**Background**

A packaging group runs its own lines and repairs them in its own workshops. Its cutting and feeding axes need a three-phase AC servo motor that drives the machine shaft directly. The halls are dry but full of paper dust, at up to 40 °C. A failed motor stops a whole line. Demand is 2,000 motors a year.

**Goals**

- 60 N m continuously at stall, 108 N m for short peaks, and 7.5 kW continuously at 3,000 rpm, from a 460 V drive.
- Rotor inertia of 0.010 kg m² or less, because the axes start and stop constantly.
- 20,000 hours of bearing life at 3,000 rpm, with 1,570 N across the middle of the shaft end and 460 N along it.
- Absolute position kept through a power cut.
- Fitters change the position sensor from behind, with the motor still bolted on. Bearings are changed in the workshop.
- Works cost of 1,100 euros or less.

**Constraints**

- Flange IEC FF215: pilot 180 j6, four 14.5 mm holes on a 215 mm circle. The machine side is an aluminium plate of at least 530 x 530 x 25 mm.
- Shaft end 38 k6 with a 10 mm key and an M12 centre thread, its tip 80 mm from the mounting face. Hubs are up to 65 mm long.
- The body reaches at most 360 mm behind the mounting face; cable connections may overhang it.
- Mass of 45 kg or less.
- Existing cables end in M40 power plugs and 17-way M23 signal plugs. Each outlet must turn through 180 degrees.
- Dust protection to IP5X. Some wet stations will later need a 40 x 90 x 8 lip seal.
- The maker is a medium-sized motor works with machining, press, winding, resin, sheet-metal, plastics and paint departments, and outside foundries, forges, extruders and component suppliers.

## Design

**What the duty fixes**

At 3,000 rpm, 7.5 kW is 7,500 / 314 = 24 N m. Stall therefore sizes the copper, and full speed tests the iron. The peak of 108 N m loads the shaft, key and joints. The side load sizes the front bearing. The mounting bolts on their 215 mm circle limit the diameter, so torque has to come from length.

**Torque in a short body**

A distributed winding is the usual choice and runs smoothly. With eight poles its coils span about 47 mm, and I expect their heads to stand some 45 mm off the iron. Coils wound round single teeth stand out 18.5 mm in front, and 26.5 mm at the rear with their connections. The distributed winding would add about 45 mm to a 325 mm body and break the 360 mm limit. I take twelve tooth coils and eight surface poles.

A fan would allow a shorter stack, but paper dust would clog it and then stop the line. The motor cools through its skin and flange.

The stator is 400 sheets of 0.5 mm, 203 mm long, with a 94 mm bore. Each pole gives an estimated 4.3 mWb with hot magnets. A 14 mm tooth then carries 4.3 mWb / (14 x 200 mm) = 1.5 T.

Each coil has 60 turns, and the four coils of a phase lie in parallel. With a winding factor of 0.83, torque per ampere is 1.5 x 4 x 60 x 0.83 x 0.0043 x 1.41 = 1.8 N m. Stall takes 33 A, and the peak about 60 A. The voltage induced between lines at 3,000 rpm is about 330 V, which leaves the 460 V drive room to push current.

At stall each 1.3 mm wire carries 8.25 A. A coil holds 29 m of wire, or 0.56 ohm at 140 °C, so the copper loses 12 x 8.25² x 0.56 = 460 W.

**A rotor that starts and stops**

Thirty-two plain arc magnets, 5 mm thick, are bonded to the core in four rings under a 0.5 mm glass band. The rotor is 92 mm across and leaves a 1 mm gap to the teeth. Twelve slots and eight poles cog every 15 degrees, so each ring is turned 3.75 degrees further than the last.

Magnets give 0.0032 kg m², the core 0.0038, and shaft, plates and band about 0.0017: 0.0087 in all. That holds only because eight windows are cut in the core, where little flux runs. A solid core adds about 0.0018 and misses the target.

The rotor sheets are blanked from the slugs of the stator bores. That costs no extra electrical steel, and the cost aim asks for it.

**Holding the stator and shedding its heat**

The housing is extruded 6063-T6, sawn and bored. Cast iron would add about 8 kg and bring the motor to some 48 kg. An aluminium casting would need draft and cores along 240 mm, while one extrusion die gives ribs and hollow corners at no further cost. The hollow corners let a key reach the mounting screws.

The stack is 0.28 mm larger than its bore, and the housing goes on at 150 °C. With both at 125 °C about 0.08 mm of grip remains. That is roughly 2.4 MPa, or 2 kN m at a friction of 0.1, so one 5 mm pin only clocks the stack. Filled epoxy then leads heat from the coil heads to the housing.

On the specified plate I estimate 500 W shed at 40 °C ambient, with the winding at 140 °C. Wire, sleeves and resin are of class H, and a thermal switch on one coil of each phase opens at 150 °C.

The case is then at 110 °C, 30 K below the winding. If the shaft is held still in its worst position, the phase with twice the mean heat nears 110 + 2 x 30 = 170 °C, and its switch opens. The stack must be about 30 mm longer, in electrical steel of lower loss. That takes nearly all of the 34 mm, 5 kg and 0.0013 kg m² still free, and adds cost.

Stall then takes 29 A and loses 390 W, which puts the case at 95 °C and that phase near 95 + 2 x 23 = 141 °C. The better steel is for full speed, where I estimate 410 W in iron and magnets and 80 W in the copper. In the present steel the longer stack would make that 470 + 70 = 540 W, more than the 500 W shed.

**Which bearing floats**

Aluminium outgrows the steel shaft by about 0.25 mm between the bearings, so one must slide. Fixing the front one would hold the shaft tip still, but it would put a retainer where the lip seal goes and let the shaft move at the encoder. I fix the rear one: a 6306 held by a keeper plate and a circlip. The shaft tip then shifts by about 0.2 mm as the motor warms.

The front reaction is 1,570 x 306.5 / 251.5 = 1,913 N, plus 50 N of rotor weight. A 6208 rated at 32.5 kN gives (32,500 / 1,963)³ million turns, or 25,000 hours. A make rated at 29.1 kN gives 18,000, so the rating belongs in the purchase order. The rear bearing sees about 290 to 390 N across and at most 640 N along, including the 180 N of the wave washer, and outlasts the front one.

The sliding ring would wear an aluminium seat. It runs in a C45 sleeve, shrunk into the flange and bored in place. The thin sleeve still opens with the flange as it warms, so the bearing's hot play in it must be worked out before release.

The 42CrMo4 shaft sees little stress. Counting only the 32.9 mm circle under the keyway, 108 N m gives 15 MPa, and the side load bends the 40 mm journal with 1,570 x 0.055 = 86 N m, or 14 MPa. Even trebled at notches, both stay far below a fatigue strength of some 400 MPa. The key bears 108 / 0.019 / (50 x 2.9) = 39 MPa. The shaft's shoulder stands 6 mm ahead of the mounting face, so that hubs stop clear of the flange. This leaves a 74 mm seat.

**End castings**

Flange and rear shield are gravity die-cast in A356. At 2,000 a year the dies are affordable, and cutting these shapes from plate would turn most of the metal into chips. Both are turned on their spigots and held by eight M6 screws each. At 8 N m a screw pulls about 6.7 kN, so the eight grip some 500 N m by friction at 0.1. The dowels only locate. The encoder cover is pressure die-cast in A380. The flange has an empty seat for the 40 x 90 x 8 lip seal.

**Coil ends, leads and outlets**

Joining 24 coil ends by hand with sleeved wire is slow and easily crossed. A moulded carrier instead guides each end into a fork of one of four flat copper rings. The ends are soldered there and potted. Three brass posts pass through the shield in resin turrets and take ring lugs on 6 mm² leads. Earth has its own screw.

The M40 and M23 receptacles are bought swivelling units with stops. The encoder is a bought multi-turn unit on the shaft's stub, and a thin steel tether keeps its case from turning.

**Assembly and repair**

The wound stator drops into the hot housing from the rear and is potted. Both spigot seats are then skimmed true to the stator's bore. The shield goes on with its bearing. The rotor enters from the front between two centres, with the flange already on it. Its end plates are 0.5 mm proud of the band all round, so they touch the teeth before the magnets can.

To change the encoder, a fitter removes eight cover screws, the encoder's own lead plug, one central screw and two tether screws. For the front bearing, the encoder and circlip come off and the rotor leaves with the flange, guided against the magnets' pull. The rear bearing and its 93 mm keeper then come out through the 94 mm stator bore. A burnt winding cannot be rewound: stator and housing are replaced together. That buys cooler coil heads, but stays open: the buyer has yet to say whether a spare stator in its housing will do.

**Check against the brief**

The model below and these verdicts still have the 203 mm stack; the motor can't be released until the longer one is settled. That one would bring the inertia to about 0.0099 kg m² and the mass to 44.7 kg, both to be checked, the body to 355 mm and the induced voltage to 380 V.

- Stall torque, 60 N m: missed with the shaft held still in its worst position. By calculation 33 A gives it, but at standstill one phase can take twice its mean share of the heat, which opens its switch. The longer stack is to be tested there, since by calculation it stays only 9 K below the switch.
- 7.5 kW at 3,000 rpm: to be tested, since iron and magnet losses are estimates. The longer stack needs its better steel here.
- Peak of 108 N m: the shaft and joints hold it; torque near saturation is to be tested.
- 460 V supply: met, with about 330 V induced at full speed, and a tenth more by cold magnets; the longer stack needs its own sum under load.
- Inertia: met, 0.0087 kg m² against 0.010.
- Bearing life: 25,000 hours by fatigue, only with the 32.5 kN bearing; the life of the grease in the hot motor is to be tested.
- Position through a power cut: met by the multi-turn encoder, whose order must still name a heat rating that suits the 110 °C case.
- Sensor change from behind: met by the layout.
- Bearing change in the workshop: met, with a press and guide centres.
- Flange and shaft end: met, with pilot 180 j6, four 14.5 mm holes on 215 mm, shaft 38 k6, 10 mm key, M12 thread and tip at 80 mm; the hub seat is 74 mm against 65.
- Body length: met, 325.4 mm against 360. Turned straight back, the signal plug reaches about 390 mm.
- Mass: met, about 40 kg against 45.
- Outlets: met, 180 degrees each, for M40 and 17-way M23 plugs; the existing cables' pin layout is to be asked of the buyer.
- Later lip seal: met for fit, with an empty seat in the flange and a ground 40 mm journal; its friction heat at full speed is still to be reckoned.
- IP5X: to be tested. Without the lip seal, only the bearing's metal shields close the shaft opening, and this is the weakest point; if dust passes, every motor needs the seal.
- Cost: not costed; the sum against 1,100 euros, longer stack included, is due before any release. The extruded housing, the rotor sheets from slugs, the plain arc magnets and the cast ends serve it.

The solder joints are small, about 3 mm² for 8 A each, and rely on the resin to carry all load; heat cycling has to prove them.

design.py (build123d, millimetres) builds the pieces and their assembly, and ends with product, the parts list, where each made piece names the folder of its shop programs. Its other words: bodies: what moves as one, the first standing still; joins: how the copies of a body hold; joints: a tree, each at 0 in the pose drawn; after: joints that move first; holds_by: the pair that keeps a setting, or hand, or load; flexible: thin and springy; cables: drawn only; order: each copy with the way it comes from, and how far; show: about six seconds of the product at work; stands: false if it is held, hung or bolted down; mounted: what a wall, door or bench holds; along: threaded on before the wire is fixed; in_place: wound, tied or threaded where it sits; yearly: how many are made in a year; spec: the ratings, loads, sizes and flows of such a product; drives: what moves each axis; tools: tool points with their payload; harnesses: wires and cables with their ends, holds and runs, cut to length. Part 1 of 2:

FILE: design.py
import functools
import math
from collections import namedtuple

from build123d import *


BlindHole = namedtuple("BlindHole", "d deep drill drilled")
Bearing = namedtuple("Bearing", "bore outside wide land rim")

# Pieces on the motor's axis have z = 0 on the mounting face, +z toward the rear and +y up.
LEAD_IN = 0.5
CAST_STOCK = 1.5

# Front flange, IEC 60072 FF215
FLANGE_SIDE = 184.9
FLANGE_THICK = 17.8
FLANGE_CORNER_R = 18
FLANGE_DRAFT = 1.5
BOLT_CIRCLE = 215
MOUNT_HOLE = 14.5
PILOT_D = 180
PILOT_HIGH = 3.73
HUB_D = 105
HUB_LAND_D = 104
HUB_STEP = 0.3
RIB_WIDE = 18
POCKET_D = 164
POCKET_DEEP = 14
POCKET_DRAFT = 8
POCKET_FLOOR_R = 7
POCKET_CORNER_R = 2.5
NOTCH_R = 7.5
NOTCH_DEEP = 6.5
NOTCH_RUN_OUT = 24
NOTCH_FLARE = 12
NOTCH_DRAFT = 5
NOTCH_FLOOR_R = 1.5
SPOT_FACE_D = 11.5
SPOT_FACE_AT = 7.5
PILOT_CHAMFER = 0.8
SEAL_SEAT_D = 90  # DIN 3760 lip seal 40 x 90 x 8, an option
SEAL_SEAT_DEEP = 8
INNER_HUB_D = 92
INNER_HUB_END = 31
WASHER_SEAT_BORE = 68
PILOT_STOCK = 1
SEAT_PLAY = 0.02  # bearing seats H7
SLEEVE_D = 85
SLEEVE_SHRINK = 0.12  # H7/u6
SLEEVE_LIP = 2
HUB_FACE = -PILOT_HIGH - HUB_STEP
SEAL_FLOOR = HUB_FACE + SEAL_SEAT_DEEP

# Body section, shared by housing and rear shield
BODY_HALF = 91.5
BELLY_R = 92.5
RIB_FROM = 40
RIB_TO = 61
VALLEY_AT = 37
RIB_EDGE_R = 5
RIB_FOOT_R = 2
RECESS_R = 14
TIE_SCREW = (49.5, 86)
REAR_TIE_SCREW = (52, 77.5)
DOWEL_AT = (35, -84.5)
DOWEL_D = 4
DOWEL_LONG = 12
HOUSING_END = 258
TIE_THREAD = BlindHole(6, 17, 5, 21)
EXTRUDED_BORE = 164
SHOULDER_BORE = 166.6
SPIGOT_D = 170
SPIGOT_PLAY = 0.02  # H7/j6
SPIGOT_LONG = 7
SPIGOT_BORE = 160
ORING_BORE = 166
ORING_CORD = 2
GROOVE_WIDE = 2.65
GROOVE_DEEP = 1.6
ORING_LAND = 2

# Stator: 12 slots
SLOTS = 12
STATOR_D = 168
STATOR_SHRINK = 0.28  # the housing goes on at 150 C; 0.08 is left with both at 125 C, and its wall bears 95 MPa when cold
STATOR_BORE = 94
SHEET = 0.5
SHEET_PITCH = 0.508
SHEETS = 400
STACK_FROM = 39
STACK_LONG = (SHEETS - 1) * SHEET_PITCH + SHEET
STACK_TO = STACK_FROM + STACK_LONG
TOOTH_WIDE = 14
TOOTH_NECK = 49
SLOT_FLOOR = 73.85  # along the tooth's flank; the floor leans over the coil's first turn, and leaves room there for the liner
SLOT_MOUTH = 4.6
SLOT_LIP = 48.2
LOCK_PIN_D = 5
LOCK_PIN_LONG = 10
LOCK_PIN_HOLE = 4.98
LOCK_GROOVE_WIDE = 5.1
LOCK_GROOVE_DEEP = 3
LOCK_PIN_AT = (0, -BODY_HALF, 232)  # on the underside; it clocks the stack on its way in, and the shrink fit carries the torque
PIN_HOLE = 3
PIN_CIRCLE_R = 79
LINER = 0.25
LINER_PLAY = 0.03
LINER_BEND_R = 0.5
LINER_CUFF = 2.5
LINER_FROM = 49.55
LINER_LIP = 3.5
WIRE = 1.3
ENAMEL = 0.04  # IEC 60317, grade 2
WIRE_PITCH = 1.45
LAYER_PITCH = 1.2  # each layer lies in the grooves of the one below
LAYER_RISE = (0.7, 0.2)  # front, rear: the layers cross at the heads, and change at the front
FIRST_ROW = 50.8
TURNING_ROWS = (15, 0, 13.5, 3, 13.5, 5.5)  # the start, and where each layer ends; 4.3 mm stay free between two coils for a 4 mm needle
FIRST_LAYER = 8
COIL_OVERHANG = 2.25
INSULATOR_WALL = 1.8
INSULATOR_HIGH = 18
INSULATOR_DRAFT = 1
CHEEK_AT = (49.4, 73.65)  # inner, outer
CHEEK_WIDE = (21, 28)
FOOT_REACH = 82
FOOT_WIDE = 10
GATE_MARK = 0.2  # on the end of the foot
PEG_D = 2.8
PEG_LONG = 3
LEAD_SLEEVE = (1.5, 2.1, 11)  # bore, outside, long

# Bus rings: one for the star point and one for each phase, stacked on a carrier behind the coils
PHASES = "UVW"
CARRIER_D = 153
CARRIER_BORE = 96
CARRIER_WALL = 1.8
CARRIER_RIM_HIGH = 5
CARRIER_DRAFT = 2
CARRIER_KEY_R = 75.2
CARRIER_KEY_WIDE = 11.6
CARRIER_KEY_LONG = 9
CARRIER_AT = STACK_TO + INSULATOR_HIGH
FUNNEL = (5, 1.7)  # mouth, throat
VENT_D = 5
VENT_CIRCLE_R = 69
BUS_D = 114
BUS_BORE = 103
BUS_THICK = 0.91
BUS_ROOT_R = 1
FORK_WIDE = 4.6
FORK_GAP = 1.5  # leaves 0.1 a side round the stripped wire for solder
FORK_PRONG = 1.6
SPACER_THICK = 0.35
SPACER_OVERHANG = 1.5
BUS_LEVELS = [CARRIER_AT + CARRIER_WALL + k * (BUS_THICK + SPACER_THICK) for k in range(len(PHASES) + 1)]
TAIL_LONG = 7  # ends 0.5 above the last ring, for the solder's fillet
COIL_END = STACK_LONG + INSULATOR_HIGH + TAIL_LONG
POST_CIRCLE_R = 65
POST_PAD_D = 11
POST_NECK_WIDE = 9
POST_FLATS = 8
POST_LONG = 20
POST_SPIGOT = (4, 0.7)  # across, long
POST_HOLE = 4.2
POST_THREAD = BlindHole(5, 12, 4.2, 15)

# Potting and thermal switches
POTTING_BORE = 95
POTTING_D = 156
POTTING_FROM = 19
POTTING_TO = 268.7
POTTING_EDGE_R = 1.5
POTTING_GAP = 1  # to the spigots
FRONT_HEAD_HIGH = 18.6
TURRET_D = 13
TURRET_END = 283
SWITCH_SIZE = (7, 3.6, 20)
SWITCH_ROW = 66
SWITCH_END = STACK_TO - 3
SWITCH_TEETH = (4, 5, 6)  # a coil each of V, W and U
LINK_WAY = (63, 82.5, 7)  # radii and height of the switch leads' way round the insulators
LINK_WAY_ARC = 70
LINK_AT = (80.5, 4.6)  # radius, height
LINK_RISER_WIDE = 9

# Rotor: 8 poles in 4 staggered rings
POLES = 8
RINGS = 4
STAGGER = 3.75
CORE_D = 81
CORE_BORE = 50
CORE_PRESS = 0.05
CORE_WINDOW = [(28, -8.5), (32, -10), (38.5, 0), (32, 10), (28, 8.5)]  # under each pole, where little flux runs
CORE_WINDOW_R = 1.5
MAGNET_THICK = 5
MAGNET_ARC = 38
MAGNET_LONG = 50.6
RING_LONG = SHEETS // RINGS * SHEET_PITCH
MAGNET_TAB_WIDE = 4.6
MAGNET_TAB_HIGH = 1
BOND_LINE = 0.05
BAND_THICK = 0.5
END_PLATE_D = 93  # 0.5 proud of the band: the leading plate keeps band and magnets off the teeth as the rotor goes in
END_PLATE_THICK = 6
END_PLATE_BORE = 49.93  # shrunk on at 190 C

# Shaft: end 38 k6 with its tip 80 from the mounting face, DIN 6885 keyway, DIN 332 centre thread M12
SHAFT_D = 38.01
SHAFT_OUT = 80
SHAFT_STEP = -6  # hubs stop on this square shoulder, 2 ahead of the flange's hub; their seat is 74 long
JOURNAL_LEAD_IN = (0.25, 1)  # for bearing and lip seal: deep, long
SHAFT_CHAMFER = 1.2
END_THREAD = BlindHole(12, 28, 10.2, 36)  # depths
END_SINK_D = 18
KEY_WIDE = 10
KEY_HIGH = 8
KEY_LONG = 60
KEYWAY_WIDE = 9.98
KEYWAY_DEEP = 5.1
KEY_MIDDLE = -44
KEY_ANGLE = 125
FRONT_BEARING = Bearing(40, 80, 18, 52.6, 69.8)  # 6208-2Z
FRONT_BEARING_AT = 6
REAR_BEARING = Bearing(30, 72, 19, 44.6, 61.9)  # 6306-2Z
REAR_BEARING_AT = 257
JOURNAL_PRESS = 0.015  # m5
FRONT_SHOULDER_D = 48
REAR_SHOULDER_D = 38
COLLAR_D = 56
COLLAR_LONG = 5
CIRCLIP_GROOVE_D = 28.6  # DIN 471
CIRCLIP_THICK = 1.5  # DIN 471
CIRCLIP_GROOVE_WIDE = 1.6  # DIN 471
JOURNAL_END = 280.5
STUB_D = 12
STUB_PLAY = 0.02
STUB_END = 296
STUB_THREAD = BlindHole(5, 12, 4.2, 15)
WAVE_BORE = 71
WAVE_D = 79
WAVE_STRIP = 0.6
WAVE_FITTED = 2  # 3.5 free, so it presses with 180 N
WAVE_PRELOAD = 0.4
WAVES = 5
BEARING_EDGE_R = 1.1
STUB_SINK_D = 7
FRONT_SHOULDER_AT = FRONT_BEARING_AT + FRONT_BEARING.wide
WASHER_SEAT_AT = FRONT_SHOULDER_AT + WAVE_FITTED
SLEEVE_END = WASHER_SEAT_AT + SLEEVE_LIP
REAR_SEAT_AT = REAR_BEARING_AT + REAR_BEARING.wide
COLLAR_AT = STACK_FROM - END_PLATE_THICK
CORE_SEAT_END = 251

# Rear shield, its inside and the cover
SHIELD_END = 318.4
SHIELD_DRAFT = 1
CORE_DRAFT = 2
CAST_R = 3
WEB_FROM = 270
WEB_TO = 275
ROOM_D = 162
REAR_HUB_D = 93.5
HUB_NOSE_D = 91.5
REAR_HUB_END = 283
REAR_HUB_BORE = 64
KEEPER_D = 93
KEEPER_BORE = 63
KEEPER_THICK = 6.35
KEEPER_THREAD = 5
KEEPER_NIP = 0.25  # the bearing stands proud of its seat, even at its least width
KEEPER_SINK_D = 9.5
KEEPER_SINK_DEEP = 2
HUB_FRONT = REAR_BEARING_AT + KEEPER_NIP
KEEPER_CIRCLE_R = 41
WEB_HOLE = 16
GROMMET_BORE = 12
GROMMET_AT = (-66.5, 0)
GROMMET_LIP = (1, 1.5)
BOSS_AT = 46
EARTH_AT = (-12, -64)
BOSS_D = 14
CLIP_THREAD = BlindHole(4, 8.5, 3.3, 11)
CLIP_WIDE = 9
CLIP_THICK = 0.8
POWER_CLIP = (9, 11, 217)  # bore, from its screw, direction
SIGNAL_CLIP = (3.2, 8, -10)
EARTH_THREAD = BlindHole(5, 10.5, 4.2, 13)
COVER_THREAD = BlindHole(4, 8.5, 3.3, 11)
TETHER_THREAD = BlindHole(3, 7, 2.5, 9)
DOWEL_HOLE = BlindHole(3.98, 6, 3.8, 7)
DOWEL_SLIP_D = 4.3
DOWEL_SLIP_DEEP = 6.5
COVER_SEAT_D = 165
COVER_SEAT_DEEP = 4
COVER_D = 175
COVER_WALL = 3
COVER_HIGH = 7
COVER_CROWN_D = 116
COVER_SCREW = (43, 85)
COVER_EAR_R = 5.5
COVER_SPIGOT = 3.5
COVER_PLAY = 0.1
COVER_STOCK = 0.5
COVER_DRAFT = 4
LUG_THICK = 1
LUG_TURN = 120  # from the radius through its screw
LOCK_WASHER = (5.3, 10, 0.6)  # DIN 6797: bore, outside, thick
ROOF_RIB_R = 6
ROOF_RIB_END = 309
LEAD_HOLE_DEEP = 26
TETHER_THICK = 0.3
TETHER_SCREW_R = 41
TETHER_SWING = 16
TETHER_D = 68
TETHER_BORE = 28
TETHER_LONG = 92
TETHER_EAR = 24
TETHER_CORNER_R = 4
TETHER_SLITS = [(24, 0, 160, 1.5), (30, 90, 160, 1.5)]  # radius, middle, span, wide
ENCODER_FACE_D = 45
ENCODER_THREAD_DEEP = 7
ENCODER_D = 50
ENCODER_LONG = 32
ENCODER_SCREW_R = 19
ENCODER_HUB_D = 18
ENCODER_FLOOR = 7
ENCODER_AT = REAR_HUB_END + TETHER_THICK
ENCODER_SOCKET_R = 29
ENCODER_SOCKET_AT = 22

# Connectors: M40 for power, M23 for feedback
SWIVEL_AT = 285.2
PAD_HIGH = BODY_HALF  # the shield's top is milled level with the housing's
PAD_WIDE = 108
PAD_FLANK = 4
PAD_CORNER_R = 3.5
SEAM = 0.6
GASKET = 1
GASKET_SQUEEZE = 0.15
BASE_AT = PAD_HIGH + GASKET - GASKET_SQUEEZE
POWER_X = 19
POWER_TURN = 15
POWER_BASE = dict(side=40, plate=6, high=18, pitch=32, screw=4, bore=22, neck=28, thread=8.5, drilled=11)
POWER_AXIS = 40.2
POWER_CAP = 8
POWER_BARREL_D = 43
POWER_BARREL_LONG = 52
POWER_COLUMN = 35
POWER_NOSE_D = 40  # M40 x 1.5
POWER_MOUTH = 71.1
POWER_INSERT = 34
POWER_PLUG_D = 32
POWER_RING_D = 43
POWER_PLUG_END = 75
GLAND_D = 16  # M16 x 1.5
GLAND_THREAD = 8
GLAND_LONG = 25
GLAND_BORE = 10
GLAND_GRIP = 8.8
POWER_PLUG_FLOOR = 60
FEEDBACK_X = -39
FEEDBACK_TURN = 2
FEEDBACK_BASE = dict(side=28, plate=4, high=13, pitch=20, screw=3, bore=13, neck=17, thread=6.5, drilled=8.5)
FEEDBACK_AXIS = 27.5
FEEDBACK_BARREL_D = 25
FEEDBACK_BARREL_LONG = 27
FEEDBACK_MOUTH = 52
FEEDBACK_COLUMN = 22
FEEDBACK_NOSE_D = 23  # M23 x 1
FEEDBACK_INSERT = 24
FEEDBACK_PLUG_D = 19
FEEDBACK_RING_D = 27
FEEDBACK_GRIP = (55, 78)
FEEDBACK_PLUG_END = 105
PLUG_SEAL_D = 16
PLUG_SEAL_DEEP = 6
CONNECTORS = [(POWER_X, POWER_BASE), (FEEDBACK_X, FEEDBACK_BASE)]

# ISO 4762: head diameter, head height, key, pitch, tap drill, clearance hole
SCREWS = {3: (5.5, 3, 2.5, 0.5, 2.5, 3.4), 4: (7, 4, 3, 0.7, 3.3, 4.5), 5: (8.5, 5, 4, 0.8, 4.2, 5.5), 6: (10, 6, 5, 1, 5, 6.6)}
AXIS_HIGH = FLANGE_SIDE / 2
ON_FLOOR = (Align.CENTER, Align.CENTER, Align.MIN)


def tan(degrees):
    return math.tan(math.radians(degrees))


def turned(point, degrees):
    c, s = math.cos(math.radians(degrees)), math.sin(math.radians(degrees))
    return (point[0] * c - point[1] * s, point[0] * s + point[1] * c)


def heading(point):
    return math.degrees(math.atan2(point[1], point[0]))


def four(x, y):
    return [(x, y), (-x, y), (-x, -y), (x, -y)]


def eight(x, y):
    return sorted(four(x, y) + four(y, x), key=lambda p: math.atan2(p[1], p[0]))


TIE_POINTS = eight(*TIE_SCREW)
REAR_TIE_POINTS = eight(*REAR_TIE_SCREW)
MOUNT_POINTS = four(*turned((BOLT_CIRCLE / 2, 0), 45))
KEEPER_POINTS = four(*turned((KEEPER_CIRCLE_R, 0), 45))
COVER_POINTS = eight(*COVER_SCREW)
CLIP_POINTS = [(BOSS_AT, BOSS_AT), (-BOSS_AT, BOSS_AT)]
TETHER_POINTS = [(TETHER_SCREW_R, 0), (-TETHER_SCREW_R, 0)]
ENCODER_POINTS = [(ENCODER_SCREW_R, 0), (-ENCODER_SCREW_R, 0)]
HALF_SLOT = 180 / SLOTS
TOOTH_ANGLES = [HALF_SLOT + 2 * HALF_SLOT * k for k in range(SLOTS)]
LAST_LAYER = FIRST_LAYER + (len(TURNING_ROWS) - 2) * LAYER_PITCH
COIL_START = (FIRST_ROW + TURNING_ROWS[0] * WIRE_PITCH, FIRST_LAYER)
COIL_FINISH = (FIRST_ROW + TURNING_ROWS[-1] * WIRE_PITCH, -LAST_LAYER)
SWITCH_AT = (SWITCH_ROW, LAST_LAYER + (WIRE_PITCH + SWITCH_SIZE[1]) / 2)  # on the flank of its coil
PHASE_ANGLES = [a + heading(COIL_START) for a in TOOTH_ANGLES[-len(PHASES):]]
STAR_ANGLE = HALF_SLOT + heading(COIL_FINISH)
POST_POINTS = [turned((POST_CIRCLE_R, 0), a) for a in PHASE_ANGLES]
POST_TOPS = [z + BUS_THICK + POST_LONG for z in BUS_LEVELS[1:]]


def outline(points, plane=Plane.XY):
    """A sketch through corners (x, y) or (x, y, fillet radius)."""
    area = sum(a[0] * b[1] - b[0] * a[1] for a, b in zip(points, points[1:] + points[:1]))
    with BuildSketch(plane, mode=Mode.PRIVATE) as sketch:
        Polygon(*[p[:2] for p in (points if area > 0 else points[::-1])], align=None)
        for p in points:
            if len(p) > 2:
                fillet(sketch.vertices().sort_by_distance((p[0], p[1], 0))[0], p[2])
    return sketch.sketch


def half_section(points):
    """Corners (radius, z) of a piece that is revolved about z."""
    return outline(points, Plane.XZ)


def blind_hole(d, deep, drill, drill_deep):
    """A thread or reamed seat from z = 0 downward, with the drilled hole and its point under it."""
    with BuildPart(mode=Mode.PRIVATE) as hole:
        revolve(half_section([(0, 0), (d / 2, 0), (d / 2, -deep), (drill / 2, -deep), (drill / 2, -drill_deep),
                              (0, -drill_deep - drill / 2 * tan(20))]), Axis.Z)
    return hole.part


def body_section(z):
    """The body's outline: flat top and bottom, hollow corners, and two ribs and a belly on each side."""
    flat = (BODY_HALF, math.sqrt(BELLY_R**2 - BODY_HALF**2))
    valley = (math.sqrt(BELLY_R**2 - VALLEY_AT**2), VALLEY_AT)
    with BuildSketch(Plane.XY.offset(z), mode=Mode.PRIVATE) as section:
        with BuildLine():
            Polyline((0, BODY_HALF), (0, 0), (BODY_HALF, 0), flat)
            RadiusArc(flat, valley, -BELLY_R)
            Polyline(valley, (BODY_HALF, RIB_FROM), (BODY_HALF, RIB_TO), (RIB_TO, RIB_TO), (RIB_TO, BODY_HALF), (0, BODY_HALF))
        make_face()
        for corner, radius in [(valley, RIB_FOOT_R), ((BODY_HALF, RIB_FROM), RIB_FOOT_R), ((BODY_HALF, RIB_TO), RIB_EDGE_R),
                               ((RIB_TO, RIB_TO), RECESS_R), ((RIB_TO, BODY_HALF), RIB_EDGE_R)]:
            fillet(section.vertices().sort_by_distance((*corner, 0))[0], radius)
        mirror(about=Plane.YZ)
        mirror(about=Plane.XZ)
    return section.sketch


def spigot_contour(face, way):
    """The turned spigot of an end casting, from the joint face to its tip, with its O-ring groove."""
    r, floor = (SPIGOT_D - SPIGOT_PLAY) / 2, SPIGOT_D / 2 - GROOVE_DEEP
    near, far = ORING_LAND, ORING_LAND + GROOVE_WIDE
    steps = [(r, 0), (r, near), (floor, near), (floor, far), (r, far), (r, SPIGOT_LONG - LEAD_IN), (r - LEAD_IN, SPIGOT_LONG)]
    return [(radius, face + way * z) for radius, z in steps]


def flange_pocket():
    """One of the four troughs between hub, pilot ring and ribs."""
    top, floor = HUB_FACE - CAST_STOCK - 1, POCKET_DEEP - PILOT_HIGH
    flare, lean = (-PILOT_HIGH - top) * tan(POCKET_DRAFT), POCKET_DEEP * tan(POCKET_DRAFT)
    with BuildPart(mode=Mode.PRIVATE) as pocket:
        revolve(half_section([(HUB_D / 2 - flare, top), (POCKET_D / 2 + flare, top), (POCKET_D / 2 - lean, floor, POCKET_FLOOR_R),
                              (HUB_D / 2 + lean, floor, POCKET_FLOOR_R)]), Axis.Z, 90)
        for way in ((1, 0), (0, 1)):
            flank = Plane((way[0] * RIB_WIDE / 2, way[1] * RIB_WIDE / 2, -PILOT_HIGH), z_dir=(*way, -tan(POCKET_DRAFT)))
            split(bisect_by=flank)
        flanks = [f for f in pocket.faces().filter_by(GeomType.PLANE) if abs(f.normal_at().Z) < 0.5]
        fillet([e for f in flanks for e in f.edges() if e.center().Z > top + 0.1], POCKET_CORNER_R)
    return pocket.part


def flange_notches():
    """The two screw recesses of the upper edge, each running out along the pilot."""
    x, y = TIE_SCREW
    edge, beyond = FLANGE_SIDE / 2, FLANGE_SIDE / 2 + 3
    run = math.hypot(x - NOTCH_RUN_OUT, edge - y)
    slope = math.degrees(math.atan2(edge - y, x - NOTCH_RUN_OUT) + math.asin(NOTCH_R / run))
    inner, lowest, outer = (Vector(x, y) + Vector(turned((NOTCH_R, 0), a)) for a in (-90 - slope, -60, -NOTCH_FLARE))
    with BuildPart(mode=Mode.PRIVATE) as notches:
        with BuildSketch(Plane.XY.offset(-CAST_STOCK)):
            with BuildLine():
                ThreePointArc(inner, lowest, outer)
                Polyline(outer, (outer.X + (beyond - outer.Y) * tan(NOTCH_FLARE), beyond), (inner.X - (beyond - inner.Y) / tan(slope), beyond), inner)
            make_face()
        extrude(amount=NOTCH_DEEP + CAST_STOCK)
        draft([f for f in notches.faces() if abs(f.normal_at().Z) < 0.5], Plane.XY.offset(-CAST_STOCK), NOTCH_DRAFT)
        fillet([e for e in notches.edges().group_by(Axis.Z)[-1] if e.bounding_box().min.Y < edge], NOTCH_FLOOR_R)
        mirror(about=Plane.YZ)
    return notches.part


def flange_casting():
    stock, lean = CAST_STOCK, tan(CORE_DRAFT)
    front, back, hub_end, rim_end = HUB_FACE - stock, FLANGE_THICK + stock, INNER_HUB_END + stock, FLANGE_THICK + SPIGOT_LONG + stock
    pilot, spigot = PILOT_D / 2 + PILOT_STOCK, SPIGOT_D / 2 + stock
    seal, seat, throat = SEAL_SEAT_D / 2 - stock, SLEEVE_D / 2 - stock, WASHER_SEAT_BORE / 2 - stock
    with BuildPart(mode=Mode.PRIVATE) as casting:
        with BuildSketch(Plane.XY.offset(back)):
            side = FLANGE_SIDE + 2 * stock * tan(FLANGE_DRAFT)
            RectangleRounded(side, side, FLANGE_CORNER_R)
        extrude(amount=-back - stock, taper=FLANGE_DRAFT)
        with PolarLocations(0, 4):
            add(flange_notches(), mode=Mode.SUBTRACT)
        Hole(PILOT_D / 2 - 1)
        revolve(half_section([
            (seal, front), (seal - SEAL_SEAT_DEEP * lean, SEAL_FLOOR - stock, 2), (seat, SEAL_FLOOR - stock),
            (seat - (SLEEVE_END - SEAL_FLOOR) * lean, SLEEVE_END - stock, 2), (throat, SLEEVE_END - stock),
            (throat - (hub_end - SLEEVE_END + stock) * lean, hub_end), (INNER_HUB_D / 2, hub_end),
            (INNER_HUB_D / 2 + (hub_end - FLANGE_THICK) * lean, FLANGE_THICK, CAST_R),
            (SPIGOT_BORE / 2 - (rim_end - FLANGE_THICK) * lean, FLANGE_THICK, CAST_R), (SPIGOT_BORE / 2, rim_end), (spigot, rim_end),
            (spigot + SPIGOT_LONG * lean, back, 2), (pilot, back), (pilot, -stock), (pilot + HUB_FACE * lean, front)]), Axis.Z)
        with PolarLocations(0, 4, 45):
            add(flange_pocket(), mode=Mode.SUBTRACT)
    return casting.part


def flange_bore():
    """Seal seat, the sleeve's seat (H7) and throat, from the hub's face inward."""
    seal, seat, throat = SEAL_SEAT_D / 2, SLEEVE_D / 2, WASHER_SEAT_BORE / 2
    return [(seal + LEAD_IN, HUB_FACE), (seal, HUB_FACE + LEAD_IN), (seal, SEAL_FLOOR), (seat + LEAD_IN, SEAL_FLOOR),
            (seat, SEAL_FLOOR + LEAD_IN), (seat, SLEEVE_END), (throat, SLEEVE_END), (throat, INNER_HUB_END)]


def flange_face():
    """Hub, ribs and pilot (j6), from the hub out to the mounting face."""
    pilot = PILOT_D / 2
    return [(HUB_LAND_D / 2, HUB_FACE), (HUB_LAND_D / 2 + HUB_STEP, -PILOT_HIGH), (pilot - PILOT_CHAMFER, -PILOT_HIGH),
            (pilot, PILOT_CHAMFER - PILOT_HIGH), (pilot, 0)]


def make_front_flange():
    far, between = FLANGE_SIDE, (INNER_HUB_D + SPIGOT_BORE) / 4
    with BuildPart() as flange:
        add(flange_casting())
        revolve(half_section([
            *flange_bore(), (between, INNER_HUB_END), (between, FLANGE_THICK + SPIGOT_LONG), *spigot_contour(FLANGE_THICK, 1)[::-1],
            (far, FLANGE_THICK), (far, 0), *flange_face()[::-1]]), Axis.Z, mode=Mode.INTERSECT)
        with Locations(*[Location((x, y, 0), (180, 0, 0)) for x, y in MOUNT_POINTS]):
            CounterSinkHole(MOUNT_HOLE / 2, MOUNT_HOLE / 2 + LEAD_IN, counter_sink_angle=90)
        with Locations(*[Location((x, y, 0), (180, 0, 0)) for x, y in TIE_POINTS]):
            CounterBoreHole(SCREWS[6][5] / 2, SPOT_FACE_D / 2, SPOT_FACE_AT)
        with Locations((*DOWEL_AT, FLANGE_THICK)):
            Hole(DOWEL_SLIP_D / 2, DOWEL_SLIP_DEEP)
    return flange.part


def sleeve_contours():
    """Its outside, and the bearing's seat (H7) with the wave washer's lip, each from the front."""
    outer, seat, throat = (SLEEVE_D + SLEEVE_SHRINK) / 2, (FRONT_BEARING.outside + SEAT_PLAY) / 2, WASHER_SEAT_BORE / 2
    return ([(outer, SEAL_FLOOR), (outer, SLEEVE_END - 1.5), (outer - LEAD_IN, SLEEVE_END)],
            [(seat + LEAD_IN, SEAL_FLOOR), (seat, SEAL_FLOOR + LEAD_IN), (seat, WASHER_SEAT_AT), (throat, WASHER_SEAT_AT), (throat, SLEEVE_END)])


def make_bearing_sleeve():
    """The steel seat in which the front bearing floats."""
    outside, inside = sleeve_contours()
    with BuildPart() as sleeve:
        revolve(half_section(outside + inside[::-1]), Axis.Z)
    return sleeve.part


def housing_mouth(face, way):
    """The spigot's seat in one end of the housing, with the O-ring's lead-in."""
    return [(SPIGOT_D / 2 + 0.6, face), (SPIGOT_D / 2, face + way * 1.4), (SPIGOT_D / 2, face + way * (SPIGOT_LONG + 0.5))]


def housing_bores():
    """The bore from the front face and from the rear face, each as far as the stator's shoulder."""
    front, rear = housing_mouth(FLANGE_THICK, 1), housing_mouth(HOUSING_END, -1)
    return ([*front, (SHOULDER_BORE / 2, front[-1][1]), (SHOULDER_BORE / 2, STACK_FROM)],
            [*rear, (STATOR_D / 2, rear[-1][1] - 2), (STATOR_D / 2, STACK_FROM)])


def make_housing():
    front, rear = housing_bores()
    with BuildPart() as housing:
        extrude(body_section(FLANGE_THICK), HOUSING_END - FLANGE_THICK)
        revolve(half_section([(0, FLANGE_THICK), *front, *rear[::-1], (0, HOUSING_END)]), Axis.Z, mode=Mode.SUBTRACT)
        with Locations(*[Location((x, y, FLANGE_THICK), (180, 0, 0)) for x, y in TIE_POINTS], *[(x, y, HOUSING_END) for x, y in REAR_TIE_POINTS]):
            add(blind_hole(*TIE_THREAD), mode=Mode.SUBTRACT)
        with Locations(Location((*DOWEL_AT, FLANGE_THICK), (180, 0, 0)), (*DOWEL_AT, HOUSING_END)):
            add(blind_hole(*DOWEL_HOLE), mode=Mode.SUBTRACT)
        with Locations(Location(LOCK_PIN_AT, (90, 0, 0))):
            Hole(LOCK_PIN_HOLE / 2, LOCK_PIN_LONG)
    return housing.part


def shield_casting():
    stock, lean = CAST_STOCK, tan(CORE_DRAFT)
    front, back, rim_end = HOUSING_END - stock, SHIELD_END + stock, HOUSING_END - SPIGOT_LONG - stock
    hub_front, hub_back, hub, nose = HUB_FRONT - stock, REAR_HUB_END + stock, REAR_HUB_D / 2, HUB_NOSE_D / 2
    spigot, seat, throat, wall = SPIGOT_D / 2 + stock, REAR_BEARING.outside / 2 - stock, REAR_HUB_BORE / 2 - stock, BODY_HALF - 3
    with BuildPart(mode=Mode.PRIVATE) as casting:
        extrude(body_section(front), back - front, taper=SHIELD_DRAFT)
        # The connectors' pad keeps its full stock at the low end of its draft
        top = PAD_HIGH + stock + (back - front) * tan(SHIELD_DRAFT)
        flank = [(PAD_WIDE / 2, top), (PAD_WIDE / 2 + PAD_FLANK, top - PAD_FLANK), (PAD_WIDE / 2 + PAD_FLANK, 0)]
        extrude(outline(flank + [(-x, y) for x, y in flank[::-1]], Plane.XY.offset(front)), back - front, taper=SHIELD_DRAFT)
        Cylinder(wall - 1, back, align=ON_FLOOR, mode=Mode.SUBTRACT)
        revolve(half_section([
            (seat, hub_front), (seat - REAR_BEARING.wide * lean, REAR_SEAT_AT - stock, 2), (throat, REAR_SEAT_AT - stock),
            (throat - (hub_back - REAR_SEAT_AT + stock) * lean, hub_back), (hub, hub_back), (hub + (hub_back - WEB_TO) * lean, WEB_TO, CAST_R),
            (ROOM_D / 2 - (back - WEB_TO) * lean, WEB_TO, CAST_R), (ROOM_D / 2, back), (wall, back), (wall, front),
            (spigot + SPIGOT_LONG * lean, front, 1.5), (spigot, rim_end), (SPIGOT_BORE / 2, rim_end),
            (SPIGOT_BORE / 2 - (WEB_FROM - rim_end) * lean, WEB_FROM, CAST_R), (nose + (WEB_FROM - hub_front) * lean, WEB_FROM, CAST_R), (nose, hub_front)]), Axis.Z)
        with BuildSketch(Plane.XY.offset(WEB_TO)):
            with Locations(EARTH_AT, *CLIP_POINTS):
                Circle(BOSS_D / 2)
        extrude(amount=hub_back - WEB_TO, taper=2 * CORE_DRAFT)
        fillet(casting.edges(Select.LAST).filter_by(GeomType.CIRCLE).group_by(Axis.Z)[0], 2)
        # A rib under the roof keeps the power base's inner screw holes blind
        with BuildSketch(Plane.XY.offset(WEB_TO - 1)):
            with Locations((POWER_X - POWER_BASE["pitch"] / 2, ROOM_D / 2)):
                Circle(ROOF_RIB_R)
        extrude(amount=ROOF_RIB_END - WEB_TO + 1, taper=CORE_DRAFT)
    return casting.part


def shield_bore():
    """Bearing seat (H7) and throat, from the hub's front face rearward."""
    seat, throat = (REAR_BEARING.outside + SEAT_PLAY) / 2, REAR_HUB_BORE / 2
    return [(seat + LEAD_IN, HUB_FRONT), (seat, HUB_FRONT + LEAD_IN), (seat, REAR_SEAT_AT), (throat, REAR_SEAT_AT), (throat, REAR_HUB_END)]


def shield_mouth():
    """The step for the cover's O-ring and the seat of its spigot."""
    ring, seat = COVER_SEAT_D / 2 + GROOVE_WIDE, COVER_SEAT_D / 2
    floor, deep = SHIELD_END - GROOVE_DEEP, SHIELD_END - COVER_SEAT_DEEP
    return [(ring, SHIELD_END), (ring, floor), (seat, floor), (seat, deep), (ROOM_D / 2 - 1, deep - 2)]


def pad_plane(x, high=PAD_HIGH):
    """On a connector's swivel axis: z upward, y toward the rear."""
    return Plane((x, high, SWIVEL_AT), x_dir=(-1, 0, 0), z_dir=(0, 1, 0))


def make_rear_shield():
    far, between = FLANGE_SIDE, SPIGOT_BORE / 2 - 5
    mouth = shield_mouth()
    with BuildPart() as shield:
        add(shield_casting())
        revolve(half_section([
            *shield_bore(), (between, REAR_HUB_END), (between, mouth[-1][1]), *mouth[::-1], (far, SHIELD_END), (far, HOUSING_END),
            *spigot_contour(HOUSING_END, -1), (between, HOUSING_END - SPIGOT_LONG), (between, HUB_FRONT)]), Axis.Z, mode=Mode.INTERSECT)
        split(bisect_by=pad_plane(0), keep=Keep.BOTTOM)
        for points, d in [(REAR_TIE_POINTS, SCREWS[6][5]), ([*POST_POINTS, GROMMET_AT], WEB_HOLE)]:
            with Locations(*[(x, y, SHIELD_END) for x, y in points]):
                Hole(d / 2)
        with Locations(*[(x, y, REAR_HUB_END) for x, y in KEEPER_POINTS]):
            CounterBoreHole(SCREWS[5][5] / 2, KEEPER_SINK_D / 2, KEEPER_SINK_DEEP)
        for points, z, thread in [(COVER_POINTS, SHIELD_END, COVER_THREAD), (TETHER_POINTS, REAR_HUB_END, TETHER_THREAD),
                                  ([EARTH_AT], REAR_HUB_END, EARTH_THREAD), (CLIP_POINTS, REAR_HUB_END, CLIP_THREAD)]:
            with Locations(*[(x, y, z) for x, y in points]):
                add(blind_hole(*thread), mode=Mode.SUBTRACT)
        with Locations((*DOWEL_AT, HOUSING_END)):
            Hole(DOWEL_SLIP_D / 2, DOWEL_SLIP_DEEP)
        for x, base in CONNECTORS:
            with Locations(pad_plane(x)):
                Hole(base["bore"] / 2, LEAD_HOLE_DEEP)
                with GridLocations(base["pitch"], base["pitch"], 2, 2):
                    add(blind_hole(base["screw"], base["thread"], SCREWS[base["screw"]][4], base["drilled"]), mode=Mode.SUBTRACT)
    return shield.part


def cover_spigot():
    r = (COVER_SEAT_D - COVER_PLAY) / 2
    return [(r - LEAD_IN, -COVER_SPIGOT), (r, LEAD_IN - COVER_SPIGOT), (r, 0)]


def make_encoder_cover(stock=0):
    """Its joint face is z = 0; stock is what the lathe takes off that face and the spigot."""
    crown, rise, spigot = COVER_CROWN_D / 2, COVER_HIGH - COVER_WALL, (COVER_SEAT_D - COVER_PLAY) / 2
    lip = spigot - COVER_WALL
    with BuildPart() as cover:
        with BuildSketch(Plane.XY.offset(-COVER_STOCK)) as plate:
            Circle(COVER_D / 2)
            Rectangle(2 * COVER_SCREW[0], 2 * (COVER_SCREW[1] + COVER_EAR_R))
            for x, y in COVER_POINTS[:4]:
                SlotCenterToCenter(2 * math.hypot(x, y), 2 * COVER_EAR_R, math.degrees(math.atan2(y, x)))
            fillet([v for v in plate.vertices() if abs(math.hypot(v.X, v.Y) - COVER_D / 2) < 0.01 and abs(v.Y) > 1], CAST_R)
        extrude(amount=COVER_WALL + COVER_STOCK, taper=COVER_DRAFT)
        if stock < COVER_STOCK:
            split(bisect_by=Plane.XY.offset(-stock))
        revolve(half_section([(0, COVER_WALL), (crown + 2 * rise, COVER_WALL), (crown, COVER_HIGH, CAST_R), (0, COVER_HIGH)]), Axis.Z)
        revolve(half_section([(0, -COVER_STOCK), (lip, -COVER_STOCK), (lip, 0), (0, 0)]), Axis.Z)
        revolve(half_section([(0, -COVER_STOCK), (crown + 2 * rise, -COVER_STOCK), (crown - 1, rise, CAST_R), (0, rise)]), Axis.Z, mode=Mode.SUBTRACT)
        outside = [(spigot + stock, -COVER_SPIGOT), (spigot + stock + 0.3, -stock, 0.8), (spigot + 3, -stock), (spigot + 3, 0)] if stock else cover_spigot()
        revolve(half_section([(lip - 3, 0), (lip - 3, -COVER_STOCK), (lip, -COVER_STOCK, 1), (lip + 0.5, -COVER_SPIGOT), *outside]), Axis.Z)
        if not stock:
            with Locations(*COVER_POINTS):
                Hole(SCREWS[4][5] / 2)
    return cover.part


def slot_corners(inset=0):
    """The walls and floor of the slot on +x, from one tooth's neck round to the other's."""
    neck, foot = (turned((u, -TOOTH_WIDE / 2 - inset), HALF_SLOT) for u in (LINER_FROM if inset else TOOTH_NECK, SLOT_FLOOR - inset))
    return [(neck[0], -neck[1]), (foot[0], -foot[1]), foot, neck]


def slot_outline():
    start = STATOR_BORE / 2 - 1
    return [(start, -SLOT_MOUTH / 2), (SLOT_LIP, -SLOT_MOUTH / 2), *slot_corners(), (SLOT_LIP, SLOT_MOUTH / 2), (start, SLOT_MOUTH / 2)]


def lock_groove():
    floor, beyond, half = LOCK_GROOVE_DEEP - STATOR_D / 2, -STATOR_D / 2 - SHEET, LOCK_GROOVE_WIDE / 2
    return [(-half, beyond), (half, beyond), (half, floor), (-half, floor)]


def liner_corners():
    """The liner's outer side, with a lip folded under each tooth's tip."""
    corners = slot_corners(LINER_PLAY)
    x, y = turned((LINER_FROM, -TOOTH_WIDE / 2 - LINER_PLAY - LINER_LIP), HALF_SLOT)
    return [(x, -y), *corners, (x, y)]


def make_stator_lamination():
    with BuildPart() as lamination:
        with BuildSketch():
            Circle((STATOR_D + STATOR_SHRINK) / 2)
            Circle(STATOR_BORE / 2, mode=Mode.SUBTRACT)
            with PolarLocations(0, SLOTS):
                Polygon(*slot_outline(), align=None, mode=Mode.SUBTRACT)
            with PolarLocations(PIN_CIRCLE_R, SLOTS, HALF_SLOT):
                Circle(PIN_HOLE / 2, mode=Mode.SUBTRACT)
            Polygon(*lock_groove(), align=None, mode=Mode.SUBTRACT)
        extrude(amount=SHEET)
    return lamination.part


def make_slot_liner():
    with BuildPart() as liner:
        with BuildSketch(Plane.XY.offset(-LINER_CUFF)):
            with BuildLine():
                FilletPolyline(liner_corners(), radius=LINER_BEND_R + LINER)
                offset(amount=LINER, side=Side.LEFT)
            make_face()
        extrude(amount=STACK_LONG + 2 * LINER_CUFF)
    return liner.part


def saddle_section(x, radius, lean):
    """The arch that the end turns lie on, across a tooth."""
    with BuildSketch(Plane((x, 0, 0), x_dir=(0, 1, 0), z_dir=(1, 0, 0)), mode=Mode.PRIVATE) as arch:
        with BuildLine():
            ThreePointArc((radius - lean, LINER_CUFF), (0, LINER_CUFF + radius - lean), (lean - radius, LINER_CUFF))
            Polyline((lean - radius, LINER_CUFF), (-radius, 0), (radius, 0), (radius - lean, LINER_CUFF))
        make_face()
    return arch.sketch


def make_tooth_insulator():
    """Sits on the end of the tooth on +x; z = 0 is the face of the stack."""
    inner, outer = CHEEK_AT
    wall = INSULATOR_WALL
    with BuildPart() as insulator:
        with BuildSketch():
            for x, wide in zip((inner - wall / 2, outer + wall / 2), CHEEK_WIDE):
                with Locations((x, 0)):
                    Rectangle(wall, wide)
        extrude(amount=INSULATOR_HIGH, taper=INSULATOR_DRAFT)
        extrude(saddle_section(inner - wall / 2, TOOTH_WIDE / 2, 0), outer - inner + wall)
        hollow = TOOTH_WIDE / 2 - wall
        with BuildPart(mode=Mode.SUBTRACT):
            with BuildSketch():
                with Locations(((inner + outer) / 2, 0)):
                    Rectangle(outer - inner, TOOTH_WIDE)
            extrude(amount=INSULATOR_HIGH, taper=INSULATOR_DRAFT)
            extrude(saddle_section(inner, hollow, 0.1), outer - inner, mode=Mode.INTERSECT)
        with BuildSketch():
            with Locations((outer + wall / 2, 0)):
                Rectangle(FOOT_REACH - outer - wall / 2, FOOT_WIDE, align=(Align.MIN, Align.CENTER))
        extrude(amount=wall, taper=INSULATOR_DRAFT)
        fillet(insulator.edges().filter_by(Axis.Y).sort_by_distance((outer + wall, 0, wall))[0], wall / 3)
        with BuildSketch():
            with Locations((PIN_CIRCLE_R, 0)):
                Circle(PEG_D / 2)
        extrude(amount=-PEG_LONG, taper=INSULATOR_DRAFT)
        chamfer(insulator.edges().sort_by(Axis.Z)[0], 0.3)
    return insulator.part


def coil_legs():
    """Where each straight of the winding lies beside the tooth on +x, in the order wound: five layers, 60 turns."""
    legs = []
    for layer, (first, last) in enumerate(zip(TURNING_ROWS, TURNING_ROWS[1:])):
        for k in range(round(2 * abs(last - first)) + 1):
            row = first + math.copysign(k / 2, last - first)
            legs.append((FIRST_ROW + row * WIRE_PITCH, (FIRST_LAYER + layer * LAYER_PITCH) * (-1) ** len(legs)))
    return legs


def coil_heads():
    """The z at which each half turn leaves its straights, at the front and at the rear in turn."""
    layers = [(abs(y) - FIRST_LAYER) / LAYER_PITCH for _, y in coil_legs()]
    beyond = [COIL_OVERHANG + LAYER_RISE[k % 2] * (a + b) / 2 for k, (a, b) in enumerate(zip(layers, layers[1:]))]
    return [STACK_LONG + z if k % 2 else -z for k, z in enumerate(beyond)]


def make_coil():
    legs = coil_legs()
    with BuildPart() as coil:
        with BuildLine() as path:
            z = COIL_END
            for leg, following, head in zip(legs, legs[1:], coil_heads()):
                Line((*leg, z), (*leg, head))
                TangentArc((*leg, head), (*following, head), tangent=(0, 0, head - z))
                z = head
            Line((*legs[-1], z), (*legs[-1], COIL_END))
        with BuildSketch(Plane((*legs[0], COIL_END))):
            Circle(WIRE / 2 + ENAMEL)
        sweep(path=path.wire())
    return coil.part


def make_bus_carrier():
    """Lies on the insulators' cheeks at z = 0. Three keys enter between the outer cheeks first; then 24 funnels gather the coils' tails."""
    wall, lean, inner, outer = CARRIER_WALL, tan(CARRIER_DRAFT), CARRIER_BORE / 2, CARRIER_D / 2
    top, slim = wall + CARRIER_RIM_HIGH, CARRIER_RIM_HIGH * lean
    with BuildPart() as carrier:
        revolve(half_section([(inner + wall * lean, 0), (outer - wall * lean, 0), (outer, wall), (inner + wall, wall, 0.5),
                              (inner + wall - slim, top, 0.5), (inner + slim, top), (inner, wall)]), Axis.Z)
        with BuildSketch():
            with PolarLocations(CARRIER_KEY_R, 3):
                Rectangle(wall, CARRIER_KEY_WIDE)
        extrude(amount=-CARRIER_KEY_LONG, taper=CARRIER_DRAFT)
        chamfer([e for e in carrier.edges().group_by(Axis.Z)[0] if e.length < wall], 2 * LEAD_IN)
        with PolarLocations(0, SLOTS, HALF_SLOT), Locations(COIL_START, COIL_FINISH):
            Cone(FUNNEL[0] / 2, FUNNEL[1] / 2, wall, align=ON_FLOOR, mode=Mode.SUBTRACT)
        # The resin rises through these, and one of them passes the switches' leads
        with PolarLocations(VENT_CIRCLE_R, SLOTS):
            Cone(VENT_D / 2 + wall * lean, VENT_D / 2, wall, align=ON_FLOOR, mode=Mode.SUBTRACT)
    return carrier.part


def bus_ring(tail, forks, post=False):
    """A flat copper ring with an open fork for each coil tail that it joins."""
    reach = math.hypot(*tail)
    with BuildSketch(mode=Mode.PRIVATE) as ring:
        Circle(BUS_D / 2)
        with PolarLocations(0, forks):
            Rectangle(reach + FORK_PRONG, FORK_WIDE, align=(Align.MIN, Align.CENTER))
        if post:
            Rectangle(POST_CIRCLE_R, POST_NECK_WIDE, align=(Align.MIN, Align.CENTER))
            with Locations((POST_CIRCLE_R, 0)):
                Circle(POST_PAD_D / 2)
                Circle(POST_HOLE / 2, mode=Mode.SUBTRACT)
        fillet([v for v in ring.vertices() if abs(math.hypot(v.X, v.Y) - BUS_D / 2) < 0.01], BUS_ROOT_R)
        Circle(BUS_BORE / 2, mode=Mode.SUBTRACT)
        with PolarLocations(reach + FORK_PRONG, forks):
            SlotCenterToCenter(2 * FORK_PRONG, FORK_GAP, mode=Mode.SUBTRACT)
    return ring.sketch


def make_star_ring():
    with BuildPart() as ring:
        extrude(bus_ring(COIL_FINISH, SLOTS), BUS_THICK)
    return ring.part


def make_phase_ring():
    """Joins the starts of every third coil, so that the four of a phase lie in parallel."""
    with BuildPart() as ring:
        extrude(bus_ring(COIL_START, SLOTS // len(PHASES), post=True), BUS_THICK)
    return ring.part


def make_bus_spacer():
    with BuildPart() as spacer:
        Cylinder(BUS_D / 2 + SPACER_OVERHANG, SPACER_THICK, align=ON_FLOOR)
        Hole(BUS_BORE / 2 - SPACER_OVERHANG)
    return spacer.part

def slot_fill():
    """What the two coils leave free of the slot on +x, out to its mouth."""
    neck, foot = (turned((u, -FIRST_LAYER), HALF_SLOT) for u in (FIRST_ROW, COIL_START[0]))
    floor = slot_corners(LINER_PLAY)[2][0] - LINER - LINER_PLAY
    side = [(POTTING_BORE / 2, SLOT_MOUTH / 2), (neck[0], SLOT_MOUTH / 2), neck, foot, (floor, foot[1])]
    with BuildSketch(Plane.XY.offset(STACK_FROM), mode=Mode.PRIVATE) as fill:
        add(outline(side + [(x, -y) for x, y in side[::-1]]))
        with Locations(*[turned(leg, -math.copysign(HALF_SLOT, leg[1])) for leg in coil_legs()]):
            Circle(WIRE / 2 + ENAMEL + BOND_LINE, mode=Mode.SUBTRACT)
    return fill.sketch.faces().sort_by(SortBy.AREA)[-1]


def make_potting():
    """Epoxy, cast under vacuum round a mandrel: it parts the phases, closes the slots, and leads the heat of the coil heads to the housing."""
    bore, rim, edge = POTTING_BORE / 2, POTTING_D / 2, POTTING_EDGE_R
    step, cheek = SPIGOT_LONG + POTTING_GAP, CHEEK_AT[1] + INSULATOR_WALL
    near, far, high = LINK_WAY
    from_axis = (Align.MIN, Align.CENTER, Align.MIN)
    with BuildPart() as potting:
        for stack, end, shoulder, wall in [(STACK_FROM, POTTING_FROM, FLANGE_THICK + step, SHOULDER_BORE / 2), (STACK_TO, POTTING_TO, HOUSING_END - step, STATOR_D / 2)]:
            revolve(half_section([(bore, stack), (bore, end, edge), (rim, end, edge), (rim, shoulder), (wall, shoulder), (wall, stack)]), Axis.Z)
        # Turrets carry the terminal posts through the shield's web
        with Locations(*[(*p, POTTING_TO) for p in POST_POINTS]):
            Cone(TURRET_D / 2, TURRET_D / 2 - LEAD_IN, TURRET_END - POTTING_TO, align=ON_FLOOR)
        chamfer(potting.edges().group_by(Axis.Z)[-1], LEAD_IN)
        for place, head in [(Location((0, 0, STACK_FROM), (180, 0, 0)), FRONT_HEAD_HIGH), (Location((0, 0, STACK_TO)), INSULATOR_HIGH)]:
            with PolarLocations(0, SLOTS, HALF_SLOT), Locations(place), Locations((bore - 5, 0)):
                Box(cheek - bore + 5, CHEEK_WIDE[1], head, align=from_axis, mode=Mode.SUBTRACT)
                Box(FOOT_REACH + GATE_MARK - bore + 5, FOOT_WIDE, INSULATOR_WALL + LEAD_IN, align=from_axis, mode=Mode.SUBTRACT)
        way_round = [(near, STACK_TO), (far, STACK_TO), (far, STACK_TO + high), (near, STACK_TO + high)]
        revolve(outline(way_round, Plane.XZ.rotated((0, 0, 180 - LINK_WAY_ARC / 2))), Axis.Z, LINK_WAY_ARC, mode=Mode.SUBTRACT)
        with Locations((-VENT_CIRCLE_R, 0, STACK_TO)):
            Box(2 * (cheek - VENT_CIRCLE_R), LINK_RISER_WIDE, INSULATOR_HIGH, align=ON_FLOOR, mode=Mode.SUBTRACT)
            Cylinder(VENT_D / 2 - LEAD_IN, POTTING_TO - STACK_TO, align=ON_FLOOR, mode=Mode.SUBTRACT)
        with Locations((0, 0, CARRIER_AT)):
            add(make_bus_carrier(), mode=Mode.SUBTRACT)
            with PolarLocations(0, SLOTS, HALF_SLOT), Locations(COIL_START, COIL_FINISH):
                Cylinder(LEAD_SLEEVE[1] / 2, STACK_FROM + COIL_END - CARRIER_AT, align=ON_FLOOR, mode=Mode.SUBTRACT)
        for piece, places in [(make_slot_liner(), [Location((0, 0, STACK_FROM), a - HALF_SLOT) for a in TOOTH_ANGLES]),
                              (make_star_ring(), [Location((0, 0, BUS_LEVELS[0]), STAR_ANGLE)]),
                              (make_bus_spacer(), [(0, 0, z + BUS_THICK) for z in BUS_LEVELS[:-1]]),
                              (make_phase_ring(), [Location((0, 0, z), a) for z, a in zip(BUS_LEVELS[1:], PHASE_ANGLES)])]:
            with Locations(*places):
                add(piece, mode=Mode.SUBTRACT)
        for p, a, top in zip(POST_POINTS, PHASE_ANGLES, POST_TOPS):
            with BuildSketch(Location((*p, top), a)):
                RegularPolygon(POST_FLATS / 2, 6, major_radius=False)
            extrude(amount=-POST_LONG - BUS_THICK, mode=Mode.SUBTRACT)
        bar = extrude(slot_fill(), STACK_LONG, dir=(0, 0, 1), mode=Mode.PRIVATE)
        with PolarLocations(0, SLOTS):
            add(bar)
        with Locations(*[Location((0, 0, SWITCH_END - SWITCH_SIZE[2]), TOOTH_ANGLES[k]) for k in SWITCH_TEETH]), Locations(SWITCH_AT):
            Box(*SWITCH_SIZE[:2], SWITCH_SIZE[2] + STACK_TO - SWITCH_END, align=ON_FLOOR, mode=Mode.SUBTRACT)
    return potting.solids().sort_by(SortBy.VOLUME)[-1]


def shaft_contours():
    """From the drive end and from the encoder end, each as far as the collar."""
    end, front, rear = SHAFT_D / 2, (FRONT_BEARING.bore + JOURNAL_PRESS) / 2, (REAR_BEARING.bore + JOURNAL_PRESS) / 2
    seat, stub, collar = (CORE_BORE + CORE_PRESS) / 2, (STUB_D - STUB_PLAY) / 2, COLLAR_D / 2
    drive_end = [(end - SHAFT_CHAMFER, -SHAFT_OUT), (end, SHAFT_CHAMFER - SHAFT_OUT), (end, SHAFT_STEP),
                 (front - JOURNAL_LEAD_IN[0], SHAFT_STEP), (front, SHAFT_STEP + JOURNAL_LEAD_IN[1]),
                 (front, FRONT_SHOULDER_AT), (FRONT_SHOULDER_D / 2, FRONT_SHOULDER_AT), (FRONT_SHOULDER_D / 2, COLLAR_AT - COLLAR_LONG),
                 (collar - LEAD_IN, COLLAR_AT - COLLAR_LONG), (collar, COLLAR_AT - COLLAR_LONG + LEAD_IN)]
    encoder_end = [(stub - LEAD_IN, STUB_END), (stub, STUB_END - LEAD_IN), (stub, JOURNAL_END), (rear - LEAD_IN, JOURNAL_END),
                   (rear, JOURNAL_END - 1), (rear, REAR_BEARING_AT), (REAR_SHOULDER_D / 2, REAR_BEARING_AT), (REAR_SHOULDER_D / 2, CORE_SEAT_END),
                   (seat - LEAD_IN, CORE_SEAT_END), (seat, CORE_SEAT_END - 1.5), (seat, COLLAR_AT), (collar, COLLAR_AT)]
    return drive_end, encoder_end


def make_shaft():
    drive_end, encoder_end = shaft_contours()
    with BuildPart() as shaft:
        revolve(half_section([(0, -SHAFT_OUT), *drive_end, *encoder_end[::-1], (0, STUB_END)]), Axis.Z)
        with BuildSketch(Plane.XY.offset(REAR_SEAT_AT + CIRCLIP_THICK)):
            Circle(REAR_BEARING.bore)
            Circle(CIRCLIP_GROOVE_D / 2, mode=Mode.SUBTRACT)
        extrude(amount=-CIRCLIP_GROOVE_WIDE, mode=Mode.SUBTRACT)
        for place, thread, sink in [(Location((0, 0, -SHAFT_OUT), (180, 0, 0)), END_THREAD, END_SINK_D), (Location((0, 0, STUB_END)), STUB_THREAD, STUB_SINK_D)]:
            with Locations(place):
                add(blind_hole(*thread), mode=Mode.SUBTRACT)
                CounterSinkHole(thread.drill / 2, sink / 2, thread.deep, counter_sink_angle=60)
        with BuildSketch(Plane((0, SHAFT_D / 2 - KEYWAY_DEEP, KEY_MIDDLE), x_dir=(0, 0, 1), z_dir=(0, 1, 0))):
            SlotOverall(KEY_LONG - KEY_WIDE + KEYWAY_WIDE, KEYWAY_WIDE)
        extrude(amount=KEY_HIGH, mode=Mode.SUBTRACT)
    return shaft.part


def core_windows():
    return [[(*turned(p, k * 360 / POLES), CORE_WINDOW_R) for p in CORE_WINDOW] for k in range(POLES)]


def make_rotor_lamination():
    with BuildPart() as lamination:
        with BuildSketch():
            Circle(CORE_D / 2)
            with PolarLocations(CORE_D / 2, POLES, 180 / POLES):
                Rectangle(2 * MAGNET_TAB_HIGH, MAGNET_TAB_WIDE)
            Circle(CORE_BORE / 2, mode=Mode.SUBTRACT)
            for window in core_windows():
                add(outline(window), mode=Mode.SUBTRACT)
        extrude(amount=SHEET)
    return lamination.part


def make_rotor_end_plate():
    with BuildPart() as plate:
        Cylinder(END_PLATE_D / 2, END_PLATE_THICK, align=ON_FLOOR)
        Hole(END_PLATE_BORE / 2)
        chamfer(plate.edges().filter_by(GeomType.CIRCLE), LEAD_IN)
    return plate.part


def make_magnet():
    with BuildPart() as magnet:
        with BuildSketch(Plane.XZ.rotated((0, 0, -MAGNET_ARC / 2))):
            with Locations((CORE_D / 2 + BOND_LINE, 0)):
                Rectangle(MAGNET_THICK - BOND_LINE, MAGNET_LONG, align=Align.MIN)
        revolve(axis=Axis.Z, revolution_arc=MAGNET_ARC)
    return magnet.part


def make_rotor_band():
    with BuildPart() as band:
        Cylinder(CORE_D / 2 + MAGNET_THICK + BAND_THICK, STACK_LONG, align=ON_FLOOR)
        Hole(CORE_D / 2 + MAGNET_THICK)
    return band.part


def make_bearing_keeper():
    with BuildPart() as keeper:
        Cylinder(KEEPER_D / 2, KEEPER_THICK, align=ON_FLOOR)
        Hole(KEEPER_BORE / 2)
        with Locations(*KEEPER_POINTS):
            Hole(KEEPER_THREAD / 2)
    return keeper.part


def make_encoder_tether():
    """A flat gimbal: stiff against turning, soft against the shaft's wobble and growth."""
    with BuildPart() as tether:
        with BuildSketch() as blank:
            Circle(TETHER_D / 2)
            RectangleRounded(TETHER_LONG, TETHER_EAR, TETHER_CORNER_R)
            fillet([v for v in blank.vertices() if abs(math.hypot(v.X, v.Y) - TETHER_D / 2) < 0.01], TETHER_CORNER_R)
            Circle(TETHER_BORE / 2, mode=Mode.SUBTRACT)
            with Locations(*ENCODER_POINTS):
                Circle(SCREWS[3][5] / 2, mode=Mode.SUBTRACT)
            for radius, middle, span, wide in [(TETHER_SCREW_R, 0, TETHER_SWING, SCREWS[3][5]), *TETHER_SLITS]:
                for side in (0, 180):
                    with BuildLine(mode=Mode.PRIVATE):
                        arc = CenterArc((0, 0), radius, middle + side - span / 2, span)
                    SlotArc(arc, wide, mode=Mode.SUBTRACT)
        extrude(amount=TETHER_THICK)
    return tether.part


# Bought parts


def make_gasket(base):
    with BuildPart() as gasket:
        with BuildSketch():
            RectangleRounded(base["side"], base["side"], PAD_CORNER_R)
            Circle(base["bore"] / 2, mode=Mode.SUBTRACT)
            with GridLocations(base["pitch"], base["pitch"], 2, 2):
                Circle(SCREWS[base["screw"]][5] / 2, mode=Mode.SUBTRACT)
        extrude(amount=GASKET)
    return gasket.part


def make_screw(d, length):
    """ISO 4762."""
    head, high, key = SCREWS[d][:3]
    with BuildPart() as screw:
        revolve(half_section([(0, -length), (0.4 * d, -length), (d / 2, 0.1 * d - length), (d / 2, 0), (head / 2, 0),
                              (head / 2, 0.9 * high), (0.45 * head, high), (0, high)]), Axis.Z)
        with BuildSketch(Plane.XY.offset(high)):
            RegularPolygon(key / 2, 6, major_radius=False)
        extrude(amount=-0.55 * high, mode=Mode.SUBTRACT)
    return screw.part
